**Hand-over after the customer visit: turbomolecular vacuum pump**

The customer builds load locks, spectrometers and electron microscopes. They want one turbomolecular pump for all of them, 1,500 a year. It hangs upright under the chamber by its inlet flange and also stands on a bench by itself.

**What it must do**
- Pump at least 190 l/s of nitrogen at the open inlet, and at least 150 l/s with its debris protection in place.
- Keep anything over 1 mm out of the rotor. Screws and glass chips fall from these chambers.
- Reach 1e-8 mbar after a bake with the inlet flange at 100 °C.
- Work against a dry diaphragm pump that holds 4 mbar.
- Have no oil or grease on the high-vacuum side.
- Reach full speed within 3 minutes and then run for months, in rooms at 5 to 40 °C.
- Survive knocks to the frame while it runs.

**What it must fit**
- Inlet on top: ISO-K 100 (ISO 1609). Outlet to the side: KF25 (ISO 2861).
- Their existing drive unit: three phases, at most 42 V, 7 A and 1 kHz. Its cable ends in a size 14 bayonet plug with 12 contacts.
- Cooling: 20 l/h of plain tap water, up to 25 °C and 6 bar, through brass G1/4 hose fittings.
- Air is let in by hand after switching off. Some users will fit their own valve there, G1/8.

**Room and mass**
- At most 240 mm high, and 180 x 160 mm in plan with the outlet along the long side. Their hoses and plugs come on top of that.
- At most 9 kg, because one technician lifts it to the flange.

**Upkeep**
- Yearly upkeep with hand tools, with the pump left on the chamber. Larger repairs may come back to us.

---

## What the flange and the drive unit leave open

The ISO-K 100 neck limits the rotor to about 100 mm. I take a tip diameter of 104 mm, just below the neck, and a root of 56 mm on the inlet rows. That ring is π/4 × (10.4² − 5.6²) = 60 cm². Nitrogen strikes it at 11.8 l/s per cm², or 710 l/s. For 190 l/s the blades must keep 27% of what arrives, so their speed has to be comparable with that of the molecules (470 m/s on average).

The drive stops at 1 kHz. A two-pole magnet then turns at 60,000 rpm and the tips run at π × 0.104 × 1,000 = 327 m/s.

The other cases that set sizes:
- **Backing pressure.** At 4 mbar the mean free path is about 0.017 mm, far below any blade gap. Blades no longer compress there.
- **Heat.** Run-up takes 200 W. In 20 l/h of water that is a rise of 200 / (0.0056 × 4,186) = 9 K.
- **Knocks.** Something harmless must touch first.

## Choices that set the layout

| Question | Taken | Rejected, and why |
|---|---|---|
| Motor poles | Two | Four: 30,000 rpm and 163 m/s at the tips |
| Last compression to 4 mbar | Grooved drag stage under the blades | More blade rows: they don't compress at this pressure |
| Drag passes | Three, folded round two sleeves, 35 mm high | In line: 30 + 19.5 + 28 = 77.5 mm, which makes the pump 248 mm high to its flange |
| Upper bearing | Permanent magnets | Ball bearing at the inlet: lubricant in high vacuum |
| | | Both ball bearings below the rotor: the upper needs a 20 mm bore round the shaft's 19 mm waist and a mean diameter of 26 mm (20 x 32 mm), so 1.56 million mm·rpm against 0.9 million for a 608 |
| | | Controlled magnets: motor and sensors already use 11 of the 12 contacts |
| Rotor | Discs shrunk on a shaft | One piece: a fault in any of seven rows scraps it all |

## Seven rows, then three passes

Two inlet rows with 18 blades at 35° capture gas. Three rows at 25° and two at 20° compress it. Six stator rows stand between them, 0.8 mm above the disc below. The rotor is complete before it goes in, so each stator row is two halves that slide in from the sides.

The drag sleeves have smooth walls. Gas runs down outside the outer sleeve, up inside it and down outside the inner one, along ten grooves per pass, with gaps of 0.30 to 0.35 mm. The outer sleeve moves at 239 m/s. In wound GRP its hoop stress is 2,000 × 239² = 114 MPa. At 45 GPa it grows 0.10 mm on the radius, which leaves 0.25 mm. The hub inside it grows less, so the glued joint is pulled; its strength must still be worked out. Aluminium would carry 154 MPa and add 0.06 mm when 70 K warmer, against about 0.02 mm for GRP.

## A rotor held by one ball bearing and a magnet

Three magnet rings in the rotor head surround three on a fixed post. They repel and centre the top, but push the rotor along its axis. I use that: the rotor's rings stand 0.2 mm higher, so the shaft always pulls up on the ball bearing, by an estimated 38 N cold and 68 N hot. A threaded adjuster, reached from the inlet, sets this on the finished pump.

The ball bearing is a hybrid 608 in two rubber dampers, on the foreline side. Felts hold 5 ml of oil. A wick wets a conical nut, whose spin drives the film up into the bearing.

The shaft's 5.7 mm tip runs in a dry 6 mm safety bearing with 0.15 mm of radial play. The magnets have 0.5 mm and the blade tips 1 mm. At the top of the drag sleeves, halfway down, that tilt is about 0.07 mm, and the dampers' give comes on top. Heat and tilt leave 0.25 − 0.02 − 0.07 = 0.16 mm of the outer gap. If the dampers' give in a knock takes more than that, they must be stiffer or the gap wider.

Three 8 mm arms carry the post. They cover 3 × 8 × 36 = 864 mm², 11% of the 99 mm opening.

## One stack, pressed against one shoulder

Stator rims, spacers and spider ring stack up from the drag stator. A 3 mm O-ring in a 2.25 mm gap below it presses everything up against the housing's shoulder. It takes up the height errors of all these pieces, and the housing still seats metal to metal on the base.

## Water next to vacuum

Tap water and brass fittings would pit aluminium, and stainless steel conducts heat poorly. The motor housing is therefore nickel-plated bronze. Two 5.5 mm holes, drilled in through the ports, meet beside the oil cup. No joint separates water from vacuum. The price is mass: about 450 cm³ × 8.7 g/cm³ = 3.9 kg, half the pump.

## Materials and processes at 1,500 a year

| Pieces | Material | Process | What it asks |
|---|---|---|---|
| Housing, base | 6061 | Turn, mill, drill | Lead-in for the O-ring |
| Motor housing | Bronze CuSn12, nickel | Turn, mill, drill, plate | Water holes reachable through the ports |
| Discs, rotor head, drag hub, keepers | 2618, for its hot strength | Turn; five-axis mill the blades | Room for the cutter between blades |
| Shaft | 17-4PH | Turn, harden, grind | Thread relief |
| Stator halves, 18,000 a year | 5052 sheet, 0.5 mm | Progressive die | Slots of 0.6 mm, wider than the sheet |
| Spacers, spider ring, centring ring | 6061 | Turn from tube | Close heights |
| Drag stators | 6061 | Turn, chase grooves | Run-out for the grooves |
| Drag sleeves | Wound GRP | Turn from tube | Plain rings |
| Arms, adjuster, magnet nut, cover, foreline flange, vent screw | 6061 | Turn | Chamfers, reliefs |
| Spider hub; oil nut, ring nut, hollow screw | 304L; 303 | Turn | Thread reliefs |
| Magnet sleeve | Titanium grade 5 | Turn | Close bore |
| Screen rim, shim; split band | 304L; phosphor bronze | Laser; roll the band | Stock sheet |
| Screen clips | 301 | Bend wire | Bend radii |
| Dampers; oil cup | FKM; PPS-GF40 | Mould | Draft on the cup |
| Felts, wick | Felt | Die cut | Wide webs |
| Motor core, winding | Electrical steel, copper | Stamp and stack, wind | Lined slots |
| Sensor board | FR4 | Etch, solder | Room round screws |

Bearings, magnets, wave washers, gauze, seals, connector, thermistor, dowels, screws and feet are bought.

## Order of assembly

1. Shrink the magnets into the head. Heat head, discs and drag hub to 200 °C and pass the cold shaft through them in one stroke. Add motor magnet and sleeves, then balance in two planes.
2. Fit board, motor, connector and ball bearing to the motor housing. Add base, foreline flange and drag stators.
3. Lower the rotor and tighten the oil nut from below.
4. Lay stator halves and spacers in turn, then the spider.
5. Lower the housing and screw it down. Set the magnet adjuster.
6. Fit oil cup, cover, feet, vent screw, screen and centring ring. Test for leaks and run up.

## Check against the brief

| Target | Verdict |
|---|---|
| 190 l/s open, 150 l/s protected | To be tested; estimates 210 and about 170 |
| Nothing over 1 mm | Met: gauze openings 0.65 mm, at most 0.5 mm beside the rim |
| 1e-8 mbar after a 100 °C bake | To be tested; estimate 1e-8, with nothing to spare, so gas load and hydrogen backflow must be calculated first |
| 4 mbar backing | To be tested |
| No oil in high vacuum | Met: oil only below the drag stage, safety bearing dry |
| Full speed in 3 minutes | To be tested; estimate 100 s |
| Months of running, 5 to 40 °C | To be tested; a thermistor trips the drive at 70 °C |
| Knocks | Not shown: calculate the dampers' give, then test |
| Inlet, outlet, water and vent ports, plug | Met: ISO-K 100, KF25, G1/4, G1/8, shell 14 with 12 pins; the drive's pin assignment is still to be asked of the customer |
| Drive limits | To be tested; estimate 35 V, 5.5 A |
| Water, 20 l/h at 6 bar | To be tested |
| 240 mm high | Met: 206 mm to the flange, 212 mm over the centring parts |
| 180 x 160 mm | Met: 158 x 141 mm |
| 9 kg | Met: 8.0 kg |
| Yearly upkeep on the chamber | Met for access: slotted cover and oil cup come out downwards |
| Hangs upright, stands by itself | Met: inlet flange on top, four feet on an 88 mm circle |
| Air let in by hand | To be tested: vent screw and three 2 mm jets, with the rotor still spinning |

Weak spots I accept, except hydrogen and rotor bores, which stay open:
- The screen costs about a fifth of the speed.
- Hydrogen compression is only about 1,000 by estimate.
- The rotor bores carry up to an estimated 316 MPa at rest and 275 MPa at speed, where 2618 yields at 370. Fatigue, creep, the grip left when hot and the notches of the M3 balance holes, 1.5 mm inside the top row's root, are yet to be calculated.
- Changing the ball bearing means a return to the works.

## A burst rotor has to stay inside

Three 6 mm dowels take the torque of a crash between housing and base. The need to hold a burst rotor is missed so far: the housing wall beside most rows is 3.5 mm, with 3.5 mm of spacer inside it, and at the top row 2.5 mm with 2 mm of spider ring.

I don't accept that beside people: before release, the housing wall and the dowels must be sized for a rotor that bursts at 60,000 rpm, and proven by bursting one. To be worked out are the energy of the pieces, the wall that stops them, and the torque on the dowels and the inlet claws. A thicker wall also moves other parts: the washers of the housing screws stand only 1 mm outside it, and the claws need their room round the neck. The model still has the wall and dowels described above, which aren't yet sized for a burst.

design.py (build123d, millimetres) builds the pieces and their assembly, and ends with product, the parts list, where each made piece names the folder of its shop programs. Its other words: bodies: what moves as one, the first standing still; joins: how the copies of a body hold; joints: a tree, each at 0 in the pose drawn; after: joints that move first; flexible: thin and springy; stops: copies that meet at the end of a range; order: each copy with the way it comes from, and how far; show: about six seconds of the product at work; comes_out: pulls right out; in_place: wound, tied or threaded where it sits; yearly: how many are made in a year; spec: the ratings, loads, sizes and flows of such a product; harnesses: wires and cables with their ends, holds and runs, cut to length; fills: oil, gas, sand, potting or vacuum in a vessel, not drawn; tolerances: datums, sizes and fits that matter, by piece. Part 1 of 2:

FILE: design.py
"""Turbomolecular pump, 210 l/s: seven blade rows and three drag passes on one ball bearing and one magnet bearing."""
from collections import namedtuple
from itertools import accumulate
from math import asin, cos, degrees, radians, sin, sqrt, tan

from build123d import *


# Common sizes
EDGE, FINE_EDGE = 0.5, 0.3
PLAY, FINE_PLAY = 0.03, 0.02  # at the pilots of the casing, and of the rotor
Thread = namedtuple("Thread", "d pitch core")
M2_5, M3, M4 = Thread(2.5, 0.45, 2.05), Thread(3, 0.5, 2.5), Thread(4, 0.7, 3.3)
M5, M6 = Thread(5, 0.8, 4.2), Thread(6, 1, 5)
M16, M28, M40 = (Thread(d, 1, d - 1) for d in (16, 28, 40))
M18, M24 = (Thread(d, 0.5, d - 0.5) for d in (18, 24))
G1_8, G1_4 = Thread(9.73, 0.907, 8.8), Thread(13.16, 1.337, 11.8)  # ISO 228
M5_CLEAR, RELIEF_W, RELIEF_OUT, RELIEF_IN, FINE_RELIEF, FINE_RELIEF_OUT = 5.5, 2, 1.6, 0.4, 1.3, 0.8
CORD, GLAND_H, GLAND_W, GLAND_OVER = 2, 1.5, 2.65, 5.5  # O-rings are squeezed 25%

# Motor housing, z from its underside
MOTOR_D, MOTOR_H, PILOT_D, TOWER_D, TOWER_TOP = 115, 50, 64, 56, 71  # pilot and tower
FOOT_D, FOOT_H, FOOT_STUD, FOOT_PCD, FOOT_TAP = 18, 11, 8, 88, 10
BOLT_PCD, BOLT_START, BOLT_L, BOLT_SINK_D, BOLT_SINK, BOLT_TAP = 100, 60, 55, 10, 6, 13
COVER_D, COVER_RIM, COVER_H, COVER_SEAL = 54, 3, 10, 42  # thread and seal
SLOT_W, SLOT_DEPTH, SLOT_SAW = 2.5, 3, 50
OIL_BORE, OIL_LEAD_IN, OIL_TOP, NUT_SEAT = M40.core, 1.2, 21.5, 27
DAMPER_BORE, DAMPER_SEAT, DAMPER_TOP, WEB_BORE = 25, 27.5, 37.5, 17
WELL_D, BOARD_BORE, BOARD_SEAT, CORE_SEAT = 37, 49, 42, 54.5
WATER_Z, WATER_FACE, WATER_SPOT, WATER_TAP, WATER_DRILL = 13.5, 56, 20, 12, 14.5  # G1/4 ports to ISO 1179-1
PORT_SEAL = (13.2, 20.2, 2)  # its rubber rim clings in the spot face, and it stands proud of the wall
WATER_D, WATER_ANGLE, WATER_CROSS, WATER_START = 5.5, 30, 51.5, 6  # two slanted holes meet beside the oil cup
PLUG_Z, PLUG_FACE, PLUG_FLAT, PLUG_BORE, PLUG_DEPTH, PLUG_TAP = 25, 55, 32, 18, 30, 8
EARTH_Y, EARTH_FACE, EARTH_SPOT, EARTH_TAP = -19.5, 52, 10, 7  # seats an M4 lug and its ISO 7089 washer
DUCT_D, DUCT_X, DUCT_DEPTH = 10, 24.5, 46  # takes the leads and pumps out the motor room
LABEL_ARC, LABEL_H, LABEL_Z, LABEL_T = 78, 34, 19.5, 0.15

# Base, z from its underside
BASE_D, BASE_H, BASE_FLAT = 141, 35, 67
PLENUM_D, BASE_FLOOR, BASE_LEDGE, SPIGOT_D, SPIGOT_H, SPIGOT_GROOVE = 91, 5, 27, 121, 7, 5.3
SCREW_PCD, SCREW_L, SCREW_TAP, WASHER_T = 131, 35, 12, 1
DOWEL_D, DOWEL_L, DOWEL_SEAT, DOWEL_CLEAR = 6, 16, 5.98, 6.2  # three dowels take the torque of a crash
STACK_CORD, STACK_GAP = 3, 2.25  # an O-ring presses the stator stack up against the housing

# Foreline: KF25 to ISO 2861, held by a hollow screw
KF_D, KF_RECESS, KF_RECESS_H, KF_RIM, KF_TAPER, KF_TUBE, KF_L = 40, 26.2, 2.5, 3, 15, 28, 15
KF_SEAL, KF_SEAT, KF_BORE, KF_TAP = 20, 9, 16.5, 20
HOLLOW_HEAD, HOLLOW_HEAD_H, HOLLOW_L, HOLLOW_MOUTH, HOLLOW_KEY = 20, 5.5, 27, 12, 10

# Housing, z from the underside of its collar. Inlet: ISO-K 100 to ISO 1609
COLLAR_D, COLLAR_H, TUBE_D, TUBE_TOP, NECK_D, NECK_Z, HOUSING_H = 140, 24, 120, 76, 115, 80, 110
FLANGE_D, FLANGE_T, RECESS_D, RECESS_H, INLET_D = 130, 12, 102, 4.5, 99
CLAW_D, CLAW_H, RIM_GROOVE, RIM_GROOVE_Z = 125, 2, 3, 105
STACK_D, SPIDER_D, STACK_TOP = 113, 110, 103
CLIP_GROOVE_D, CLIP_GROOVE_W, CLIP_RAMP = 102.6, 0.9, 0.5  # the screen's clips ride up the ramp at a pull of 9 N
VENT_Z, VENT_FACE, VENT_SPOT, VENT_SEAL, VENT_TAP, VENT_DRILL = 13, 69, 18, 9.5, 14.5, 16  # G1/8 port to ISO 16030
VENT_HEAD, VENT_HEAD_H, VENT_L, VENT_HOLE, VENT_CROSS = 17, 7, 11.5, 3, 1.5
LAND_H = GLAND_H - 0.2  # the land inside a face seal

# Centring ring (ISO 100), split band and screen
LIP_D, LIP_H, WEB_D, WEB_H, SEAL_BORE, SEAL_CORD, SEAL_COVE = 101.7, 2, 107, 3.9, 106, 5.3, 6
BAND_H, BAND_T, BAND_GAP, BAND_SPLIT, BAND_SPRING = 9, 0.8, 2.5, 28, 0.2
BAND_D = INLET_D + 2 * BAND_SPRING
BAND_ARC = 360 - degrees(2 * BAND_GAP / BAND_D)
RIM_D, RIM_BORE, RIM_T = 101.5, 92, 1
HEM_D, HEM_H, DOME_H, CARRIER, GAUZE = 94, 1.8, 6, (5, 0.4), (0.8, 0.15)  # pitch and wire of each cloth
CLIP_WIRE, CLIP_BEND, CLIP_START, CLIP_FREE = 0.8, 1.6, 30, 3  # its knee is bent 3 degrees further than it sits
CLIP_PATH = [(47.7, -15), (47.7, -3.5), (51.8, 0), (47.7, 3.5)]  # its nose springs into the groove of the recess

# Pumping stages, from the outlet up
Stage = namedtuple("Stage", "pitch row root hub blades angle thick vanes vane_angle")
SEAT_D, HEAD_D, TIP_D, SHRINK, BLADE_LAND = 20, 42, 104, 0.07, 0.2  # tips run at 327 m/s
LOWER = Stage(7.5, 3, 76, 40, 30, 20, 0.8, 36, 20)
MIDDLE = Stage(10, 4.5, 66, 40, 26, 25, 0.9, 32, 25)
UPPER = Stage(15.5, 8, 56, 46, 18, 35, 1, 24, 29)
STAGES = [LOWER] * 2 + [MIDDLE] * 3 + [UPPER] * 2
STATOR_D, STATOR_T, STATOR_GAP, HUB_GAP, SPOKE_W, VANE_SLOT, SPLIT, BEND_K = 109, 0.5, 0.8, 1, 1.8, 0.6, 0.2, 0.38
SPACER_D, SPACER_BORE, SKIRT_BORE, SKIRT_H, REBATE_D, REBATE_H = 112.9, 106, 111, 1.5, 110.8, 1.3
NEST_D, NEST_H = 109.4, 0.4  # locates the stator halves as they are laid
VENT_GROOVE_D, VENT_GROOVE_W, VENT_JET = 111, 3.15, 2
BALANCE_PCD, BALANCE_HOLES, BALANCE_TAP, BALANCE_L = 50, 8, 5, 4

# Drag stage: the gas goes down outside the outer sleeve, up inside it, and down outside the inner sleeve
OUTER_SLEEVE, INNER_SLEEVE, SLEEVE_L = (73, 76), (58, 61), 30  # bore, outside
DRAG_HUB_D, DRAG_HUB_H, BOND_H = 75, 11, 5
Pass = namedtuple("Pass", "d root")  # across the lands and across the floor of the grooves
FIRST_PASS, SECOND_PASS, THIRD_PASS = Pass(76.7, 81), Pass(72.4, 68.4), Pass(61.7, 65)
DRAG_STARTS, DRAG_LEAD, DRAG_W, DRAG_START = 10, 60, 4.15, -10
DRAG_D, DRAG_FLOOR, DRAG_PILOT, DRAG_EXIT = 86, 38, 16, 2.5  # z from the stators' lower end
INNER_H, INNER_FLANGE_D, INNER_FLANGE_H, INNER_GRIP, INNER_NECK_D, INNER_NECK_Z = 28.5, 83, 3.5, 0.08, 68, 9

# Shaft, z from its bearing shoulder
BALL_BEARING, SAFETY_BEARING = (8, 22, 7), (6, 13, 5)  # 608 and 686: bore, outside, width
STEM_D, STUD_L, WAIST_D, WAIST_Z, COLLAR_Z, SEAT_Z, SHAFT_D = 12, 9.5, 19, 35, 43.5, 47, 23
JOURNAL_D, JOURNAL_L, HOLD_HEX, HOLD_L = 5.7, 14, 5, 4  # a socket holds the tip while the oil nut is tightened
MAGNET_D, MAGNET_L, SLEEVE_D, SLEEVE_GRIP = 17.5, 24, 19.5, 0.02
NUT_TIP_D, NUT_CONE, NUT_L, NUT_HEX, NUT_TAP, NUT_PILOT = 9, 13, 16.5, 8, 11, 2
DAMPER_H, DAMPER_LIP, DAMPER_SQUEEZE, DAMPER_LEAD_IN = 3.5, 18, 0.3, 0.6  # 60 Shore A, squeezed 17%
RING_NUT_BORE, PIN_D, PIN_PCD, PIN_DEPTH = 17, 2.5, 22.5, 3  # one pin spanner fits the ring nut and the magnet nut
CUP_D, CUP_H, CUP_WALL, CUP_DRAFT, RIB_L, RIB_T, RIB_H, RIB_ROOM = 38, 11.2, 1.2, 1, 13, 1.6, 4, 16
FELT_SQUEEZE = 0.2  # between the layers of the pack
FELT_D, FELT_BORE, FELT_T, WICK_T, WICK_CORNER, TONGUE_W, TONGUE_GAP = 36.5, 14, 3, 2, 4, 3.5, 8.6  # tight in the cup
RETURN_D, RETURN_L, RETURN_PCD = 3, 18, 33  # felt cords lead the oil from above the bearing back to the cup

# Magnet bearing and its spider
HEAD_H, HEAD_FLOOR, HEAD_WELL, HEAD_LEDGE, HEAD_ROW = 33, 9.5, 29, 18.5, 2 * UPPER.pitch
MAGNET_GRIP = 0.1  # keeps the outer magnets squeezed at full speed and 90 C
KEEPER_H, KEEPER_GRIP = 2.5, 0.05
OUTER_MAGNET, INNER_MAGNET, SHIM, SPRING = (28, 34), (21, 27), (21.4, 26.6), (21.5, 27)  # bore, outside
RING_H, RINGS, SHIM_T = 4, 3, 0.5
SPRINGS, SPRING_T, SPRING_WAVES, SPRING_H = 3, 0.7, 2, 2.8  # nested, they stand 3.85 free and press with 220 N as fitted
MAGNET_OFFSET = 0.2  # the rotor's magnets stand higher and pull on the ball bearing: 38 N cold, 68 N at 90 C
ADJUSTER_D, ADJUSTER_H, ADJUSTER_T, ADJUSTER_PCD, ADJUSTER_TRAVEL = 36, 6.7, 2.5, 31.5, 0.5
HUB_H, HUB_BORE, HUB_ROOF, MAGNET_NUT_H = 36, 10, 1.5, 4
ARM_D, ARM_PIN, ARM_HEAD, ARM_GRIP, ARM_IN, ARM_OUT, ARM_Z = 8, 6, 8.5, 0.025, 6, 54.5, 31
SPIDER_BAND, SPIDER_FOOT = 14, 4

# Motor, sensor board and connector (MIL-DTL-26482, shell 14)
CORE_D, CORE_BORE, CORE_H, SLOTS, SLOT_IN, SLOT_OUT, TOOTH_W, SLOT_MOUTH = 50, 21, 16, 12, 24.5, 41, 2.5, 1.6
COIL_D, COIL_END, LINER, PHASE_AMPS, LEAD_Z = 45, 7, 0.25, 5.5, -5
PROBE_D, PROBE_L, PROBE_Z = 2.4, 6, -2  # a thermistor in the lower end turns
BOARD_D, BOARD_T, BOARD_FLAT, BOARD_PCD, BOARD_HOLE, BOARD_TAP = 48.4, 1.6, 18, 42, 2.7, 6
HALL_PCD, HALL_ANGLES, SOCKET_X = 26.5, (60, 180, -60), 14.6
SIGNALS = {"+5V": "red", "HALL_C": "violet", "HALL_B": "grey", "TEMP": "white", "HALL_A": "orange", "GND": "black"}
PHASES = {"U": "brown", "V": "blue", "W": "yellow"}
PROBE_NETS = ("NTC_A", "NTC_B")
SHELL_D, SHELL_L, PLATE_W, PLATE_T, PLUG_HOLES, PLUG_BACK = 22.2, 14, 28.6, 1.6, 23, 3
PLUG_PINS = [(x * 3.4, y * 3.4) for y in (1, 0, -1) for x in (-1.5, -0.5, 0.5, 1.5)]  # a grid for insert 14-12

# Levels above the floor
Z_MOTOR = FOOT_H
Z_BASE = Z_MOTOR + MOTOR_H
Z_FORE = Z_BASE + BASE_H / 2
Z_DRAG = Z_BASE + BASE_FLOOR + DRAG_EXIT
Z_HOUSING = Z_BASE + BASE_H
Z_INLET = Z_HOUSING + HOUSING_H
Z_SCREEN = Z_INLET - RECESS_H + RIM_T
Z_VENT, Z_WATER, Z_PLUG = Z_HOUSING + VENT_Z, Z_MOTOR + WATER_Z, Z_MOTOR + PLUG_Z
Z_BEARING = Z_MOTOR + (DAMPER_SEAT + DAMPER_TOP - BALL_BEARING[2]) / 2
Z_SHAFT = Z_BEARING + BALL_BEARING[2]
Z_FELT = Z_MOTOR + COVER_H + CUP_WALL
Z_DRAG_HUB = Z_SHAFT + SEAT_Z
Z_DISCS = list(accumulate((s.pitch for s in STAGES), initial=Z_DRAG_HUB + DRAG_HUB_H))
Z_STATORS = [z + STATOR_GAP for z in Z_DISCS[1:-1]]
Z_SPACERS = [z + STATOR_T for z in Z_STATORS]
Z_HEAD = Z_DISCS[STAGES.index(UPPER)]
Z_INNER = Z_HEAD + HEAD_LEDGE - MAGNET_OFFSET
Z_ADJUSTER = Z_INNER + RINGS * RING_H
Z_HUB = Z_INNER - SHIM_T - SPRING_H - MAGNET_NUT_H

# Sizes that follow from the levels
SEAT_TOP = Z_HEAD + HEAD_FLOOR - Z_SHAFT
SHAFT_TOP = SEAT_TOP + JOURNAL_L
STUD_TOP, STUD_END = -BALL_BEARING[2] - NUT_PILOT, -BALL_BEARING[2] - STUD_L
POST_TOP = Z_ADJUSTER + ADJUSTER_TRAVEL - Z_HUB
HUB_HEAD = POST_TOP + ADJUSTER_H
SPIDER_H, SPIDER_ARM_Z = Z_HOUSING + STACK_TOP - Z_SPACERS[-1], Z_HUB + ARM_Z - Z_SPACERS[-1]
DRAG_FLANGE, DRAG_TOP, JET_Z = Z_BASE + BASE_LEDGE + STACK_GAP - Z_DRAG, Z_STATORS[0] - Z_DRAG, Z_VENT - Z_DRAG
CLIP_GROOVE_Z = Z_SCREEN - FINE_EDGE - Z_HOUSING
RING_NUT_H, WICK_Z, WELL_FLOOR = NUT_SEAT - OIL_TOP, 2 * (FELT_T - FELT_SQUEEZE), BOARD_SEAT - FELT_T + FELT_SQUEEZE
Z_FELTS = [Z_FELT + z for z in (0, FELT_T - FELT_SQUEEZE, WICK_Z + WICK_T - FELT_SQUEEZE)]
WATER_RUN = WATER_CROSS / cos(radians(WATER_ANGLE)) + 1 - WATER_START


def up(z):
    return Pos(0, 0, z)


def side(angle, r, z):
    """A place on the side of the pump, its z axis pointing outward and its y axis up."""
    return Rot(0, 0, angle) * Location(Plane((r, 0, z), x_dir=(0, 1, 0), z_dir=(1, 0, 0)))


def circle(pcd, count, start=0):
    return [Pos(p.position) for p in PolarLocations(pcd / 2, count, start)]


# Patterns and ports, each in the coordinates of its piece
UNDER = Rot(180, 0, 0)
FEET, BOLTS, SCREWS = circle(FOOT_PCD, 4, 45), circle(BOLT_PCD, 4, BOLT_START), circle(SCREW_PCD, 4, 45)
BOARD_SCREWS, PINS, BALANCE = circle(BOARD_PCD, 3, 60), circle(PIN_PCD, 2), circle(BALANCE_PCD, BALANCE_HOLES)
DOWELS, RETURNS, ADJUSTER_HOLES = circle(SCREW_PCD, 3, 30), circle(RETURN_PCD, 2, 90), circle(ADJUSTER_PCD, 6, 30)
PLUG_SCREWS = list(GridLocations(PLUG_HOLES, PLUG_HOLES, 2, 2))
THIRDS, DUCT = (0, 120, 240), Pos(DUCT_X, 0, TOWER_TOP)
PLUG, EARTH = side(0, PLUG_FACE, PLUG_Z), Pos(0, EARTH_Y) * side(0, EARTH_FACE, PLUG_Z)
WATER_PORTS = [side(a, WATER_FACE, WATER_Z) for a in (-90, 90)]
WATER_HOLES = [side(s * 90, WATER_CROSS, WATER_Z) * Rot(0, -s * WATER_ANGLE, 0) * up(-WATER_START) for s in (-1, 1)]
PROBE = side(0, COIL_D / 2 - PROBE_L, PROBE_Z)
FORELINE, VENT = side(180, BASE_FLAT, BASE_H / 2), side(0, VENT_FACE, VENT_Z)


def section(*corners):
    """Half section of a turned piece. A corner is (diameter, z) or (diameter, z, chamfer)."""
    with BuildSketch(Plane.XZ) as half:
        Polygon(*[(d / 2, z) for d, z, *_ in corners], align=None)
        for d, z, size in (c for c in corners if len(c) == 3):
            chamfer(half.vertices().sort_by_distance((d / 2, z))[0], size)
    return half.sketch


def ring(bore, d, z0, z1, *edge):
    """Half section of a plain ring."""
    return section((bore, z0, *edge), (d, z0, *edge), (d, z1, *edge), (bore, z1, *edge))


def drilled(d, depth):
    """The room of a blind hole, down from z = 0."""
    with BuildPart() as hole:
        revolve(section((0, 0), (0, -depth - d / 2 / tan(radians(59))), (d, -depth), (d, 0)))
    return hole.part


def drill_depth(thread, depth):
    return depth + 2.5 * thread.pitch


def tapped(thread, depth, drill=None):
    """The room of a tapped hole, down from z = 0."""
    with BuildPart() as hole:
        add(drilled(thread.core, drill or drill_depth(thread, depth)))
        Cylinder(thread.d / 2, depth, align=(Align.CENTER, Align.CENTER, Align.MAX))
    return hole.part


def reamed(d, depth):
    """The room of a blind reamed hole, down from z = 0."""
    with BuildPart() as hole:
        add(drilled(pilot_drill(d), depth + 1))
        Cylinder(d / 2, depth, align=(Align.CENTER, Align.CENTER, Align.MAX))
    return hole.part


def pilot_drill(d):
    return round(d - 0.2, 1)


def sink(hole, *places):
    """Takes a hole out of the piece at each place."""
    with Locations(*places):
        add(hole, mode=Mode.SUBTRACT)


def hexagon(across, z):
    """What a milled hexagon takes away."""
    with BuildSketch(Plane.XY.offset(z)) as sides:
        Circle(across)
        RegularPolygon(across / 2, 6, major_radius=False, mode=Mode.SUBTRACT)
    return sides.sketch


def gland(bore):
    """Diameter of the recess round an O-ring."""
    return bore + GLAND_OVER


# ---- Casing
def make_housing():
    back, ledge, ramp = HOUSING_H - FLANGE_T, HOUSING_H - RECESS_H, CLIP_GROOVE_Z + CLIP_GROOVE_W
    with BuildPart() as p:
        revolve(section(
            (STACK_D, -SPIGOT_H, 1), (SPIGOT_D - PLAY, -SPIGOT_H, EDGE), (SPIGOT_D - PLAY, 0), (COLLAR_D, 0, FINE_EDGE),
            (COLLAR_D, COLLAR_H, FINE_EDGE), (TUBE_D, COLLAR_H), (TUBE_D, TUBE_TOP), (NECK_D, NECK_Z), (NECK_D, back),
            (FLANGE_D, back, EDGE), (FLANGE_D, HOUSING_H, EDGE), (RECESS_D, HOUSING_H, FINE_EDGE), (RECESS_D, ledge),
            (INLET_D, ledge), (INLET_D, STACK_TOP), (SPIDER_D, STACK_TOP), (SPIDER_D, NECK_Z), (STACK_D, TUBE_TOP)))
        with BuildSketch(Plane.XZ), Locations(((NECK_D + CLAW_D) / 4, back)):  # claw groove
            RectangleRounded((CLAW_D - NECK_D) / 2, 2 * CLAW_H, 1.5)
        revolve(mode=Mode.SUBTRACT)
        revolve(ring(SPIGOT_D - 2 * GLAND_H, SPIGOT_D, -SPIGOT_GROOVE, GLAND_W - SPIGOT_GROOVE), mode=Mode.SUBTRACT)
        revolve(section((0, CLIP_GROOVE_Z), (CLIP_GROOVE_D, CLIP_GROOVE_Z), (CLIP_GROOVE_D, ramp), (RECESS_D, ramp + CLIP_RAMP),
                        (0, ramp + CLIP_RAMP)), mode=Mode.SUBTRACT)
        with Locations((0, 0, RIM_GROOVE_Z)):  # takes the wire ring of a collar flange
            Torus(FLANGE_D / 2, RIM_GROOVE / 2, mode=Mode.SUBTRACT)
        with BuildSketch(), Locations(*SCREWS):
            Circle(M5_CLEAR / 2)
        extrude(amount=COLLAR_H, mode=Mode.SUBTRACT)
        sink(drilled(DOWEL_CLEAR, DOWEL_L / 2 + 1), *[at * UNDER for at in DOWELS])
        with Locations(VENT):
            Hole(gland(VENT_SEAL) / 2, GLAND_H)
        with BuildSketch(Plane(VENT)):
            Circle(VENT_SPOT / 2)
        extrude(amount=COLLAR_D / 2 - VENT_FACE, mode=Mode.SUBTRACT)
        sink(tapped(G1_8, VENT_TAP, VENT_DRILL), VENT)
    return p.part


def make_base():
    with BuildPart() as p:
        revolve(section(
            (gland(PILOT_D), 0), (BASE_D, 0, 1), (BASE_D, BASE_H, EDGE), (SPIGOT_D + 1.2, BASE_H), (SPIGOT_D, BASE_H - 1.5),
            (SPIGOT_D, BASE_LEDGE), (PLENUM_D, BASE_LEDGE, EDGE), (PLENUM_D, BASE_FLOOR), (PILOT_D, BASE_FLOOR),
            (PILOT_D, GLAND_H, FINE_EDGE), (gland(PILOT_D), GLAND_H)))
        split(bisect_by=Plane(FORELINE), keep=Keep.BOTTOM)
        with Locations(FORELINE):
            CounterBoreHole(M16.d / 2, gland(KF_SEAL) / 2, GLAND_H, KF_TAP)
            Hole(M16.core / 2, BASE_FLAT - DRAG_D / 2)
        sink(tapped(M5, SCREW_TAP), *[Pos(0, 0, BASE_H) * at for at in SCREWS])
        sink(reamed(DOWEL_SEAT, DOWEL_L / 2), *[up(BASE_H) * at for at in DOWELS])
        sink(tapped(M5, BOLT_TAP), *[at * UNDER for at in BOLTS])
    return p.part


def motor_housing_blank():
    seal, pilot, step = COVER_RIM + GLAND_H, PILOT_D - PLAY, MOTOR_H + BASE_FLOOR
    relief, mouth = M40.d + RELIEF_IN, COVER_H + RELIEF_W
    with BuildPart() as p:
        revolve(section(
            (COVER_D, 0, FINE_EDGE), (MOTOR_D, 0, EDGE), (MOTOR_D, MOTOR_H, EDGE), (pilot, MOTOR_H), (pilot, step, EDGE),
            (TOWER_D, step), (TOWER_D, TOWER_TOP, EDGE), (CORE_D, TOWER_TOP, EDGE), (CORE_D, CORE_SEAT),
            (BOARD_BORE, CORE_SEAT), (BOARD_BORE, BOARD_SEAT), (WELL_D, BOARD_SEAT), (WELL_D, WELL_FLOOR),
            (WEB_BORE, WELL_FLOOR), (WEB_BORE, DAMPER_TOP), (DAMPER_BORE, DAMPER_TOP), (DAMPER_BORE, NUT_SEAT, EDGE),
            (M28.d, NUT_SEAT), (M28.d, OIL_TOP), (OIL_BORE, OIL_TOP), (OIL_BORE, mouth + OIL_LEAD_IN), (relief, mouth),
            (relief, COVER_H), (M40.d, COVER_H), (M40.d, seal), (gland(COVER_SEAL), seal), (gland(COVER_SEAL), COVER_RIM),
            (COVER_D, COVER_RIM)))
        revolve(ring(0, M28.d + RELIEF_IN, NUT_SEAT - RELIEF_W, NUT_SEAT), mode=Mode.SUBTRACT)
    return p.part


def make_motor_housing():
    with BuildPart() as p:
        add(motor_housing_blank())
        with Locations(*[at * UNDER for at in BOLTS]):
            CounterBoreHole(M5_CLEAR / 2, BOLT_SINK_D / 2, BOLT_SINK, MOTOR_H)
        sink(tapped(M5, FOOT_TAP), *[at * UNDER for at in FEET])
        sink(tapped(M2_5, BOARD_TAP), *[Pos(0, 0, BOARD_SEAT) * at for at in BOARD_SCREWS])
        with Locations(*[up(OIL_TOP) * at * UNDER for at in RETURNS]):
            Hole(RETURN_D / 2, RETURN_L)
        with BuildSketch(Plane(PLUG)):
            Rectangle(MOTOR_D, PLUG_FLAT)
        with BuildSketch(Plane(EARTH)):
            Circle(EARTH_SPOT / 2)
        with BuildSketch(*map(Plane, WATER_PORTS)):
            Circle(WATER_SPOT / 2)
        extrude(amount=MOTOR_D / 2 - EARTH_FACE, mode=Mode.SUBTRACT)
        with Locations(PLUG):
            Hole(gland(PLUG_BORE) / 2, GLAND_H)
        sink(drilled(PLUG_BORE, PLUG_DEPTH), PLUG)
        with Locations(DUCT):
            Hole(DUCT_D / 2, DUCT_DEPTH)
        sink(tapped(M3, PLUG_TAP), *[PLUG * at for at in PLUG_SCREWS])
        sink(tapped(M4, EARTH_TAP), EARTH)
        sink(tapped(G1_4, WATER_TAP, WATER_DRILL), *WATER_PORTS)
        sink(drilled(WATER_D, WATER_RUN), *WATER_HOLES)
    return p.part


def cover_blank():
    land, relief, rim = COVER_RIM + LAND_H, M40.d - RELIEF_OUT, COVER_D - 0.4
    with BuildPart() as p:
        revolve(section(
            (0, 0), (rim, 0, FINE_EDGE), (rim, COVER_RIM, EDGE), (COVER_SEAL, COVER_RIM), (COVER_SEAL, land), (relief, land),
            (relief, land + RELIEF_W), (M40.d, land + RELIEF_W), (M40.d, COVER_H, EDGE), (RIB_ROOM, COVER_H),
            (RIB_ROOM, COVER_H - RIB_H - EDGE), (0, COVER_H - RIB_H - EDGE)))
    return p.part


def make_cover():
    with BuildPart() as p:
        add(cover_blank())
        with Locations(side(0, 0, SLOT_DEPTH - SLOT_SAW / 2)):  # coin slot
            Cylinder(SLOT_SAW / 2, SLOT_W, mode=Mode.SUBTRACT)
    return p.part


def make_foreline_flange():
    back = KF_L - KF_RIM - (KF_D - KF_TUBE) / 2 * tan(radians(KF_TAPER))
    floor, well = KF_L - KF_RECESS_H, HOLLOW_HEAD + 0.2
    with BuildPart() as p:
        revolve(section(
            (KF_BORE, -LAND_H), (KF_SEAL, -LAND_H), (KF_SEAL, 0), (KF_TUBE, 0), (KF_TUBE, back), (KF_D, KF_L - KF_RIM),
            (KF_D, KF_L, FINE_EDGE), (KF_RECESS, KF_L, FINE_EDGE), (KF_RECESS, floor), (well, floor), (well, KF_SEAT),
            (KF_BORE, KF_SEAT)))
    return p.part


def make_hollow_screw():
    relief = M16.d - RELIEF_OUT
    with BuildPart() as p:
        revolve(section(
            (0, -HOLLOW_L), (M16.d, -HOLLOW_L, EDGE), (M16.d, -RELIEF_W), (relief, -RELIEF_W), (relief, 0),
            (HOLLOW_HEAD, 0, EDGE), (HOLLOW_HEAD, HOLLOW_HEAD_H, EDGE), (HOLLOW_MOUTH, HOLLOW_HEAD_H, EDGE),
            (HOLLOW_MOUTH, EDGE), (0, EDGE)))
        with BuildSketch():
            RegularPolygon(HOLLOW_KEY / 2, 6, major_radius=False)
        extrude(amount=HOLLOW_L, both=True, mode=Mode.SUBTRACT)
    return p.part


def make_vent_screw():
    # The knurled head is drawn smooth
    relief, neck = G1_8.d - RELIEF_OUT, -LAND_H - RELIEF_W
    with BuildPart() as p:
        revolve(section(
            (0, -VENT_L), (G1_8.d, -VENT_L, EDGE), (G1_8.d, neck), (relief, neck), (relief, -LAND_H), (G1_8.d, -LAND_H),
            (G1_8.d, 0), (VENT_HEAD, 0), (VENT_HEAD, VENT_HEAD_H, 1), (0, VENT_HEAD_H)))
        sink(drilled(VENT_HOLE, VENT_L - LAND_H), Pos(0, 0, -VENT_L) * UNDER)
        with Locations(side(0, 0, neck + RELIEF_W / 2)):  # opens to the air once the seal has lifted
            Hole(VENT_CROSS / 2)
    return p.part


# ---- Inlet
def make_centring_ring():
    top = WEB_H + LIP_H
    with BuildPart() as p:
        revolve(section(
            (INLET_D, -LIP_H, FINE_EDGE), (LIP_D, -LIP_H, FINE_EDGE), (LIP_D, 0), (WEB_D, 0), (WEB_D, WEB_H), (LIP_D, WEB_H),
            (LIP_D, top, FINE_EDGE), (INLET_D, top, FINE_EDGE)))
        with Locations((0, 0, WEB_H / 2)):
            Torus((SEAL_BORE + SEAL_COVE) / 2, SEAL_COVE / 2, mode=Mode.SUBTRACT)
    return p.part


def make_split_band():
    with BuildPart() as p:
        revolve(ring(BAND_D - 2 * BAND_T, BAND_D, 0, BAND_H), revolution_arc=BAND_ARC)
    return p.part


def make_screen_rim():
    return plain_ring(RIM_BORE, RIM_D, RIM_T)


def make_screen_clip():
    with BuildPart() as p:
        with BuildLine() as path:
            FilletPolyline(*CLIP_PATH, radius=CLIP_BEND)
        with BuildSketch(Plane(CLIP_PATH[0], z_dir=(0, 1, 0))):
            Circle(CLIP_WIRE / 2)
        sweep(path=path.line)
    return p.part


def arched_wires(pitch, wire, lift):
    """One layer of parallel wires across the dome."""
    ball, wires = (RIM_BORE ** 2 / 4 + DOME_H ** 2) / (2 * DOME_H), []
    axis = Axis((0, 0, DOME_H - ball + lift), (1, 0, 0))
    for at in GridLocations(pitch, 0, 2 * int((RIM_BORE - 1) / 2 / pitch), 1):
        r, reach = (sqrt(size ** 2 - at.position.X ** 2) for size in (ball, RIM_BORE / 2))
        arc = degrees(asin(reach / r))
        with BuildPart() as arch:
            with BuildSketch(Plane.XZ) as crown, Locations((at.position.X, axis.position.Z + r)):
                Rectangle(wire, wire)
            revolve(crown.sketch.rotate(axis, -arc), axis, 2 * arc)
        wires.append(arch.solid())
    return wires


def make_screen_mesh():
    # Fine gauze under a coarse carrier grid; warp and weft of each lie in two layers
    layers = ((GAUZE, 0.2, 0), (GAUZE, 0.4, 90), (CARRIER, 0.8, 0), (CARRIER, 1.3, 90))
    cloth = Compound([Rot(0, 0, turn) * wire for mesh, lift, turn in layers for wire in arched_wires(*mesh, lift)])
    with BuildPart() as hem:
        revolve(section((RIM_BORE - 1, 0), (HEM_D, 0), (HEM_D, HEM_H), (RIM_BORE - EDGE, HEM_H)))
    return hem.part.rotate(Axis.Z, 45).fuse(cloth)


# ---- Rotor
def shaft_blank(allowance=0):
    race, stem, seat, journal = (d + allowance for d in (BALL_BEARING[0], STEM_D - FINE_PLAY, SEAT_D + SHRINK, JOURNAL_D))
    relief, edge = M6.d - RELIEF_OUT, EDGE + allowance / 2
    with BuildPart() as p:
        revolve(section(
            (0, STUD_END), (M6.d, STUD_END, EDGE), (M6.d, STUD_TOP - RELIEF_W), (relief, STUD_TOP - RELIEF_W),
            (relief, STUD_TOP), (race, STUD_TOP, edge), (race, 0), (stem, 0, edge), (stem, WAIST_Z),
            (WAIST_D, WAIST_Z, EDGE), (WAIST_D, COLLAR_Z), (SHAFT_D, COLLAR_Z, EDGE), (SHAFT_D, SEAT_Z), (seat, SEAT_Z),
            (seat, SEAT_TOP, edge), (journal, SEAT_TOP), (journal, SHAFT_TOP, edge), (0, SHAFT_TOP)))
    return p.part


def make_shaft():
    with BuildPart() as p:
        add(shaft_blank())
        extrude(hexagon(HOLD_HEX, SHAFT_TOP), -HOLD_L, mode=Mode.SUBTRACT)
    return p.part


def disc_blank(stage, d=TIP_D):
    under = stage.pitch - stage.row
    with BuildPart() as p:
        revolve(section((SEAT_D, 0, FINE_EDGE), (stage.hub, 0), (stage.hub, under), (d, under), (d, stage.pitch),
                        (SEAT_D, stage.pitch, FINE_EDGE)))
    return p.part


def blade_row(stage, lift=0):
    """The blades of a disc, sunk into its rim."""
    slope = radians(stage.angle)
    width = (stage.row - 2 * BLADE_LAND) / tan(slope) + stage.thick / sin(slope)
    with BuildPart() as blade:
        with BuildSketch(Plane(side(0, stage.root / 2 - 2, stage.pitch - stage.row / 2))):
            Rectangle(2 * width, stage.thick, rotation=-stage.angle)
            Rectangle(width, stage.row, mode=Mode.INTERSECT)
        extrude(amount=TIP_D / 2)
        Cylinder(TIP_D / 2, 3 * stage.pitch, rotation=(0, 0, 180), mode=Mode.INTERSECT)
    return PolarLocations(0, stage.blades) * (up(lift) * blade.part)


def rotor_disc(stage):
    with BuildPart() as p:
        add(disc_blank(stage, stage.root))
        add(blade_row(stage))
    return p.part


def make_lower_disc():
    return rotor_disc(LOWER)


def make_middle_disc():
    return rotor_disc(MIDDLE)


def make_drag_hub():
    inner, outer = INNER_SLEEVE[0] - PLAY, OUTER_SLEEVE[0] - PLAY
    with BuildPart() as p:
        revolve(section(
            (SEAT_D, 0, EDGE), (inner, 0, FINE_EDGE), (inner, BOND_H), (outer, BOND_H, FINE_EDGE), (outer, 2 * BOND_H),
            (DRAG_HUB_D, 2 * BOND_H), (DRAG_HUB_D, DRAG_HUB_H, FINE_EDGE), (SEAT_D, DRAG_HUB_H, FINE_EDGE)))
        sink(tapped(M3, BALANCE_TAP), *[UNDER * at for at in BALANCE])  # the lower balancing plane
    return p.part


def make_outer_sleeve():
    return plain_ring(*OUTER_SLEEVE, SLEEVE_L, FINE_EDGE)


def make_inner_sleeve():
    return plain_ring(*INNER_SLEEVE, SLEEVE_L, FINE_EDGE)


def head_blank(d=TIP_D):
    seat, under = OUTER_MAGNET[1] - MAGNET_GRIP, UPPER.pitch - UPPER.row
    with BuildPart() as p:
        revolve(section(
            (SEAT_D, 0, FINE_EDGE), (UPPER.hub, 0), (UPPER.hub, under), (d, under), (d, UPPER.pitch), (UPPER.hub, UPPER.pitch),
            (UPPER.hub, UPPER.pitch + under), (d, UPPER.pitch + under), (d, HEAD_ROW), (HEAD_D, HEAD_ROW), (HEAD_D, HEAD_H, EDGE),
            (seat, HEAD_H, FINE_EDGE), (seat, HEAD_LEDGE), (HEAD_WELL, HEAD_LEDGE), (HEAD_WELL, HEAD_FLOOR), (SEAT_D, HEAD_FLOOR)))
    return p.part


def make_rotor_head():
    # Both upper rows are one piece with the head, which stiffens the magnets' seat
    with BuildPart() as p:
        add(head_blank(UPPER.root))
        add(blade_row(UPPER))
        add(blade_row(UPPER, UPPER.pitch))
        sink(tapped(M3, BALANCE_TAP, UPPER.row + EDGE), *[up(HEAD_ROW) * at for at in BALANCE])  # the upper balancing plane
    return p.part


def plain_ring(bore, d, h, *edge):
    with BuildPart() as p:
        revolve(ring(bore, d, 0, h, *edge))
    return p.part


def make_magnet_keeper():
    return plain_ring(HEAD_WELL, OUTER_MAGNET[1], HEAD_H - HEAD_LEDGE - RINGS * RING_H, FINE_EDGE)


def make_magnet_sleeve():
    return plain_ring(MAGNET_D - SLEEVE_GRIP, SLEEVE_D, MAGNET_L, FINE_EDGE)


def make_oil_nut():
    pilot, floor = BALL_BEARING[0] + FINE_PLAY, -NUT_PILOT - EDGE  # it is centred on the end of the bearing's seat
    with BuildPart() as p:
        revolve(section((0, -NUT_L), (NUT_TIP_D, -NUT_L, FINE_EDGE), (NUT_TIP_D, -NUT_CONE), (STEM_D, 0), (pilot, 0, FINE_EDGE),
                        (pilot, floor), (0, floor)))
        sink(tapped(M6, NUT_TAP), Pos())
        extrude(hexagon(NUT_HEX, -NUT_L), NUT_L - NUT_CONE, mode=Mode.SUBTRACT)
    return p.part


# ---- Stator stack
def vane_window(stage, inset=0):
    """Corners of the window between two spokes; with the slot as inset, those of the vane in the flat."""
    half = radians(180 / stage.vanes)
    corners = []
    for r, far in ((stage.root / 2 + inset, 0), (SPACER_BORE / 2 * cos(half) - inset, 0),
                   (SPACER_BORE / 2 * cos(half) - inset, 1), (stage.root / 2 + inset, 1)):
        across = (r * tan(half) - (SPOKE_W / 2 + far * inset) / cos(half)) * (1 if far else -1)
        corners.append((r * cos(half) - across * sin(half), r * sin(half) + across * cos(half)))
    return corners


def vane_bend(stage):
    """Length of sheet in the bend of a vane."""
    return radians(stage.vane_angle) * (1 + BEND_K) * STATOR_T


def stator_half(stage):
    # Each vane is folded up from its spoke rather than twisted
    (x0, y0), (x1, _), *tip = vane_window(stage, VANE_SLOT)
    fold = Pos(0, y0, 2 * STATOR_T) * Rot(stage.vane_angle, 0, 0)
    with BuildPart() as vane:
        with BuildSketch(Plane.XZ.offset(-y0)), Locations((x0, 0)):
            Rectangle(x1 - x0, STATOR_T, align=Align.MIN)
        revolve(axis=Axis(fold.position, (1, 0, 0)), revolution_arc=stage.vane_angle)
        with BuildSketch(Plane(fold).offset(-2 * STATOR_T)):
            Polygon((x0, 0), (x1, 0), *[(x, y - y0 - vane_bend(stage)) for x, y in tip], align=None)
        extrude(amount=STATOR_T)
    with BuildPart() as p:
        with BuildSketch():
            Circle(STATOR_D / 2)
            Circle(stage.hub / 2 + HUB_GAP, mode=Mode.SUBTRACT)
            split(bisect_by=Plane.ZX.offset(SPLIT / 2))
            with PolarLocations(0, stage.vanes // 2, angular_range=180):
                Polygon(*vane_window(stage), align=None, mode=Mode.SUBTRACT)
        extrude(amount=STATOR_T)
        with PolarLocations(0, stage.vanes // 2, angular_range=180):
            add(vane.part)
    return p.part


def make_lower_stator():
    return stator_half(LOWER)


def make_middle_stator():
    return stator_half(MIDDLE)


def make_upper_stator():
    return stator_half(UPPER)


SKIRT = [(SPACER_BORE, 0), (SKIRT_BORE, 0), (SKIRT_BORE, -SKIRT_H, FINE_EDGE), (SPACER_D, -SKIRT_H, FINE_EDGE)]


def rebate(top):
    """The top of a ring that carries a stator and takes the next ring's skirt."""
    return [(SPACER_D, top - REBATE_H, FINE_EDGE), (REBATE_D, top - REBATE_H), (REBATE_D, top + NEST_H), (NEST_D, top + NEST_H),
            (NEST_D, top), (SPACER_BORE, top)]


def spacer(stage):
    with BuildPart() as p:
        revolve(section(*SKIRT, *rebate(stage.pitch - STATOR_T)))
    return p.part


def make_lower_spacer():
    return spacer(LOWER)


def make_middle_spacer():
    return spacer(MIDDLE)


def make_upper_spacer():
    return spacer(UPPER)


def lead_in(grooves):
    """The chamfer that trims the ends of the lands."""
    return abs(grooves.root - grooves.d) / 2 + 0.1


def drag_groove(grooves, start, end):
    """One helical groove: right-handed in a bore, where it pumps down, and left-handed outside, where it pumps up."""
    with BuildPart() as groove:
        with BuildLine() as path:
            Helix(DRAG_LEAD, end - start, grooves.d / 2, center=(0, 0, start), lefthand=grooves.root < grooves.d)
        mouth = grooves.d + (grooves.d - grooves.root) / 2
        sweep(ring(*sorted((mouth, grooves.root)), start, start + DRAG_W), path.line, is_frenet=True)
    return groove.part


def drag_stator_blank():
    pilot = PLENUM_D - PLAY
    with BuildPart() as p:
        revolve(section(
            (INNER_FLANGE_D, 0, FINE_EDGE), (DRAG_D, 0, FINE_EDGE), (DRAG_D, DRAG_PILOT), (pilot, DRAG_PILOT, EDGE),
            (pilot, DRAG_FLANGE), (SPACER_D, DRAG_FLANGE, FINE_EDGE), *rebate(DRAG_TOP), (SPACER_BORE, DRAG_FLOOR),
            (FIRST_PASS.d, DRAG_FLOOR, lead_in(FIRST_PASS)), (FIRST_PASS.d, INNER_FLANGE_H, lead_in(FIRST_PASS)),
            (INNER_FLANGE_D, INNER_FLANGE_H)))
    return p.part


def make_drag_stator():
    with BuildPart() as p:
        add(drag_stator_blank())
        sink(drag_groove(FIRST_PASS, DRAG_START, DRAG_FLOOR + 1), *PolarLocations(0, DRAG_STARTS))
        revolve(ring(VENT_GROOVE_D, STACK_D, JET_Z - VENT_GROOVE_W / 2, JET_Z + VENT_GROOVE_W / 2), mode=Mode.SUBTRACT)
        with Locations(*[side(a, SPACER_D / 2, JET_Z) for a in THIRDS]):
            Hole(VENT_JET / 2, SPACER_D - SPACER_BORE)
    return p.part


def inner_stator_blank():
    flange = INNER_FLANGE_D + INNER_GRIP
    with BuildPart() as p:
        revolve(section(
            (THIRD_PASS.d, 0, lead_in(THIRD_PASS)), (flange, 0, FINE_EDGE), (flange, INNER_FLANGE_H, FINE_EDGE),
            (INNER_NECK_D, INNER_FLANGE_H), (INNER_NECK_D, INNER_NECK_Z), (SECOND_PASS.d, INNER_NECK_Z, lead_in(SECOND_PASS)),
            (SECOND_PASS.d, INNER_H, lead_in(SECOND_PASS)), (THIRD_PASS.d, INNER_H, lead_in(THIRD_PASS))))
    return p.part


def make_inner_stator():
    with BuildPart() as p:
        add(inner_stator_blank())
        sink(drag_groove(SECOND_PASS, INNER_FLANGE_H + EDGE, INNER_H + 1), *PolarLocations(0, DRAG_STARTS))
        sink(drag_groove(THIRD_PASS, DRAG_START, INNER_H + 1), *PolarLocations(0, DRAG_STARTS))
    return p.part


# ---- Bearing carriers and oil supply
def make_spider_ring():
    band = SPIDER_H - SPIDER_BAND
    with BuildPart() as p:
        revolve(section(*SKIRT, (SPACER_D, SPIDER_FOOT, EDGE), (SPIDER_D - PLAY, SPIDER_FOOT), (SPIDER_D - PLAY, SPIDER_H, 1),
                        (INLET_D, SPIDER_H), (INLET_D, band), (SPACER_BORE, band - 2)))
        with Locations(*[side(a, SPIDER_D / 2, SPIDER_ARM_Z) for a in THIRDS]):
            Hole(ARM_HEAD / 2, SPIDER_D - INLET_D)
    return p.part


def make_spider_arm():
    # z from the pump's axis. The shank passes the ring freely; pin and head grip as its shoulder meets the hub
    pin, head, shoulder, neck = ARM_PIN + ARM_GRIP, ARM_HEAD + ARM_GRIP, INNER_MAGNET[1] / 2, INLET_D / 2
    with BuildPart() as p:
        revolve(section((0, ARM_IN), (pin, ARM_IN, EDGE), (pin, shoulder), (ARM_D, shoulder), (ARM_D, neck - 1), (head, neck),
                        (head, ARM_OUT), (0, ARM_OUT)))
    return p.part


def make_spider_hub():
    post, d = INNER_MAGNET[0] - PLAY, INNER_MAGNET[1]
    seat, depth = SAFETY_BEARING[1], SAFETY_BEARING[2] + KEEPER_H
    with BuildPart() as p:
        revolve(section(
            (seat, 0, FINE_EDGE), (M18.d, 0, FINE_EDGE), (M18.d, MAGNET_NUT_H), (post, MAGNET_NUT_H, FINE_EDGE), (post, POST_TOP),
            (M24.d, POST_TOP, FINE_EDGE), (M24.d, HUB_HEAD), (d, HUB_HEAD), (d, HUB_H, EDGE), (0, HUB_H), (0, HUB_H - HUB_ROOF),
            (HUB_BORE, HUB_H - HUB_ROOF), (HUB_BORE, depth), (seat, depth)))
        for thread, shoulder in ((M18, MAGNET_NUT_H), (M24, HUB_HEAD)):
            revolve(ring(thread.d - FINE_RELIEF_OUT, d, shoulder - FINE_RELIEF, shoulder), mode=Mode.SUBTRACT)
        with Locations(*[side(a, d / 2, ARM_Z) for a in THIRDS]):
            Hole(ARM_PIN / 2, d / 2)
    return p.part


def make_magnet_adjuster():
    # Turned from the inlet by a pin key between the arms: 0.08 mm from hole to hole. The wave springs' friction keeps it set
    d, under = INNER_MAGNET[1], ADJUSTER_H - ADJUSTER_T
    with BuildPart() as p:
        revolve(section((M24.d, 0), (d, 0, FINE_EDGE), (d, under), (ADJUSTER_D, under, FINE_EDGE),
                        (ADJUSTER_D, ADJUSTER_H, FINE_EDGE), (M24.d, ADJUSTER_H)))
        with Locations(*[up(ADJUSTER_H) * at for at in ADJUSTER_HOLES]):
            Hole(PIN_D / 2, ADJUSTER_T)
    return p.part


def make_bearing_keeper():
    return plain_ring(HUB_BORE, SAFETY_BEARING[1] + KEEPER_GRIP, KEEPER_H, 0.2)


def make_magnet_nut():
    with BuildPart() as p:
        revolve(ring(M18.d, INNER_MAGNET[1], 0, MAGNET_NUT_H))
        chamfer(p.edges().filter_by(GeomType.CIRCLE).group_by(SortBy.RADIUS)[-1], FINE_EDGE)
        sink(drilled(PIN_D, MAGNET_NUT_H / 2), *[at * UNDER for at in PINS])
    return p.part


def make_magnet_shim():
    return plain_ring(*SHIM, SHIM_T)


def make_ring_nut():
    with BuildPart() as p:
        revolve(ring(RING_NUT_BORE, M28.d, 0, RING_NUT_H, EDGE))
        sink(drilled(PIN_D, PIN_DEPTH), *[at * UNDER for at in PINS])
    return p.part


def make_damper():
    d, race = DAMPER_BORE + 2 * DAMPER_SQUEEZE, BALL_BEARING[1]
    floor = Z_BEARING - Z_MOTOR - DAMPER_SEAT
    with BuildPart() as p:
        revolve(section((DAMPER_LIP, -DAMPER_SQUEEZE), (d, -DAMPER_SQUEEZE, DAMPER_LEAD_IN), (d, DAMPER_H, DAMPER_LEAD_IN),
                        (race, DAMPER_H, FINE_EDGE), (race, floor), (DAMPER_LIP, floor)))
    return p.part


def make_oil_cup():
    with BuildPart() as p:
        with BuildSketch():
            Circle(CUP_D / 2)
        extrude(amount=CUP_H, taper=-CUP_DRAFT)
        with BuildSketch(Plane.XY.offset(CUP_WALL)):
            Circle(CUP_D / 2 - CUP_WALL)
        extrude(amount=CUP_H, taper=-CUP_DRAFT, mode=Mode.SUBTRACT)
        fillet(p.edges().filter_by(GeomType.CIRCLE).sort_by(Axis.Z)[:2], EDGE)
        with BuildSketch():  # the rib by which it is pulled out
            Rectangle(RIB_L, RIB_T)
        extrude(amount=-RIB_H, taper=CUP_DRAFT)
        fillet(p.faces().filter_by(Plane.XY).sort_by(Axis.Z)[1].inner_wires()[0].edges(), EDGE)
    return p.part


def make_oil_felt():
    return plain_ring(FELT_BORE, FELT_D, FELT_T)


def make_wick():
    with BuildPart() as p:
        with BuildSketch():
            Circle(FELT_D / 2)
            RectangleRounded(FELT_BORE, FELT_BORE, WICK_CORNER, mode=Mode.SUBTRACT)
            with PolarLocations(TONGUE_GAP / 2, 2):
                Rectangle(FELT_BORE / 2, TONGUE_W, align=(Align.MIN, Align.CENTER))
        extrude(amount=WICK_T)
    return p.part


# ---- Motor
def slot_rooms(inset):
    with BuildSketch() as rooms:
        Circle(SLOT_OUT / 2 - inset)
        Circle(SLOT_IN / 2 + inset, mode=Mode.SUBTRACT)
        with PolarLocations(CORE_D / 4, SLOTS):
            Rectangle(CORE_D / 2, TOOTH_W + 2 * inset, mode=Mode.SUBTRACT)
    return rooms.sketch

def make_motor_core():
    with BuildPart() as p:
        with BuildSketch():
            Circle((CORE_D - PLAY) / 2)
            Circle(CORE_BORE / 2, mode=Mode.SUBTRACT)
            add(slot_rooms(0), mode=Mode.SUBTRACT)
            with PolarLocations(CORE_BORE / 2, SLOTS, 180 / SLOTS):
                Rectangle(2 * (SLOT_IN - CORE_BORE), SLOT_MOUTH, mode=Mode.SUBTRACT)
        extrude(amount=CORE_H)
    return p.part


def make_motor_winding():
    with BuildPart() as p:
        extrude(slot_rooms(LINER), CORE_H)
        for z in (-COIL_END, CORE_H):
            revolve(ring(SLOT_IN, COIL_D, z, z + COIL_END))
        ends = p.edges().filter_by(GeomType.CIRCLE).group_by(Axis.Z)
        fillet(ends[0] + ends[-1], 2)
        sink(plain_ring(0, PROBE_D + PLAY, PROBE_L + 1), PROBE)
    return p.part


def make_sensor_board():
    with BuildPart() as p:
        with BuildSketch():
            Circle(BOARD_D / 2)
            split(bisect_by=Plane.YZ.offset(BOARD_FLAT), keep=Keep.BOTTOM)
            Circle(CORE_BORE / 2, mode=Mode.SUBTRACT)
            with Locations(*BOARD_SCREWS):
                Circle(BOARD_HOLE / 2, mode=Mode.SUBTRACT)
        extrude(amount=BOARD_T)
    return p.part


# ---- Bought parts
def make_cap_screw(d, length):
    head, key = {2.5: (4.5, 2), 3: (5.5, 2.5), 5: (8.5, 4)}[d]
    with BuildPart() as p:
        revolve(section((0, -length), (d, -length, 0.12 * d), (d, 0), (head, 0), (head, d, 0.09 * d), (0, d)))
        with BuildSketch(Plane.XY.offset(d)):
            RegularPolygon(key / 2, 6, major_radius=False)
        extrude(amount=-0.55 * d, mode=Mode.SUBTRACT)
    return p.part


def make_balance_screw():
    with BuildPart() as p:
        revolve(section((0, -BALANCE_L), (M3.d, -BALANCE_L, FINE_EDGE), (M3.d, 0), (0, 0)))
        with BuildSketch():
            RegularPolygon(0.75, 6, major_radius=False)
        extrude(amount=-1.5, mode=Mode.SUBTRACT)
    return p.part


def make_o_ring(bore, cord=CORD):
    with BuildPart() as p:
        Torus((bore + cord) / 2, cord / 2)
    return p.part


def make_thermistor():
    return plain_ring(0, PROBE_D, PROBE_L)


def make_dowel():
    with BuildPart() as p:
        revolve(section((0, 0), (DOWEL_D, 0, DOWEL_D / 10), (DOWEL_D, DOWEL_L, DOWEL_D / 10), (0, DOWEL_L)))
    return p.part


def make_wave_spring():
    # Drawn 0.2 into the shim that it presses on
    rise, turns = (SPRING_H + 0.2 - SPRINGS * SPRING_T) / 2, [radians(a) for a in range(0, 360, 10)]
    with BuildPart() as p:
        with BuildLine() as rims:
            for d in SPRING:
                Spline([(d / 2 * cos(a), d / 2 * sin(a), rise * (1 + cos(SPRING_WAVES * a))) for a in turns], periodic=True)
        extrude(Face.make_surface_from_curves(*rims.edges()), SPRING_T, dir=(0, 0, 1))
    return p.part


def make_foot():
    with BuildPart() as p:
        revolve(section((0, 0), (FOOT_D, 0), (FOOT_D, FOOT_H), (M5.d, FOOT_H), (M5.d, FOOT_H + FOOT_STUD, EDGE),
                        (0, FOOT_H + FOOT_STUD)))
        fillet(p.edges().filter_by(GeomType.CIRCLE).sort_by(Axis.Z)[0], 1)
    return p.part


def make_connector():
    floor, back, bore = PLATE_T + 4, PLUG_BORE - 0.2, SHELL_D - 2.6
    with BuildPart() as p:
        with BuildSketch():
            RectangleRounded(PLATE_W, PLATE_W, 2.8)
            with Locations(*PLUG_SCREWS):
                Circle(1.7, mode=Mode.SUBTRACT)
        extrude(amount=PLATE_T)
        revolve(section((0, -PLUG_BACK), (back, -PLUG_BACK), (back, 0), (SHELL_D, 0), (SHELL_D, SHELL_L, FINE_EDGE),
                        (bore, SHELL_L), (bore, floor), (0, floor)))
        with Locations(*[side(a + 90, SHELL_D / 2, SHELL_L - 3) for a in THIRDS]):  # bayonet studs
            Cylinder(1, 2)
        with BuildSketch(Plane.XY.offset(floor)), Locations(*PLUG_PINS):
            Circle(0.5)
        extrude(amount=6)
    return p.part


def make_label():
    with BuildPart() as p:
        revolve(ring(MOTOR_D, MOTOR_D + 2 * LABEL_T, -LABEL_H, LABEL_H))
        with BuildSketch(Plane(side(180, 0, 0))):
            RectangleRounded(MOTOR_D * sin(radians(LABEL_ARC / 2)), LABEL_H, 3)
        extrude(amount=MOTOR_D, mode=Mode.INTERSECT)
    return p.part


def discs(stage):
    return [up(z) for z, s in zip(Z_DISCS, STAGES) if s is stage]


def halves(stage):
    """The split turns a quarter from stage to stage."""
    return [up(z) * Rot(0, 0, 90 * k + a) for k, z in enumerate(Z_STATORS) if STAGES[k + 1] is stage for a in (0, 180)]


if __name__ == "__main__":
    lower_disc, middle_disc = make_lower_disc(), make_middle_disc()
    lower_stator, middle_stator, upper_stator = make_lower_stator(), make_middle_stator(), make_upper_stator()
    middle_spacer, dowel, cord = make_middle_spacer(), make_dowel(), plain_ring(0, RETURN_D, RETURN_L)
    outer_magnet, inner_magnet = plain_ring(*OUTER_MAGNET, RING_H, FINE_EDGE), plain_ring(*INNER_MAGNET, RING_H, FINE_EDGE)
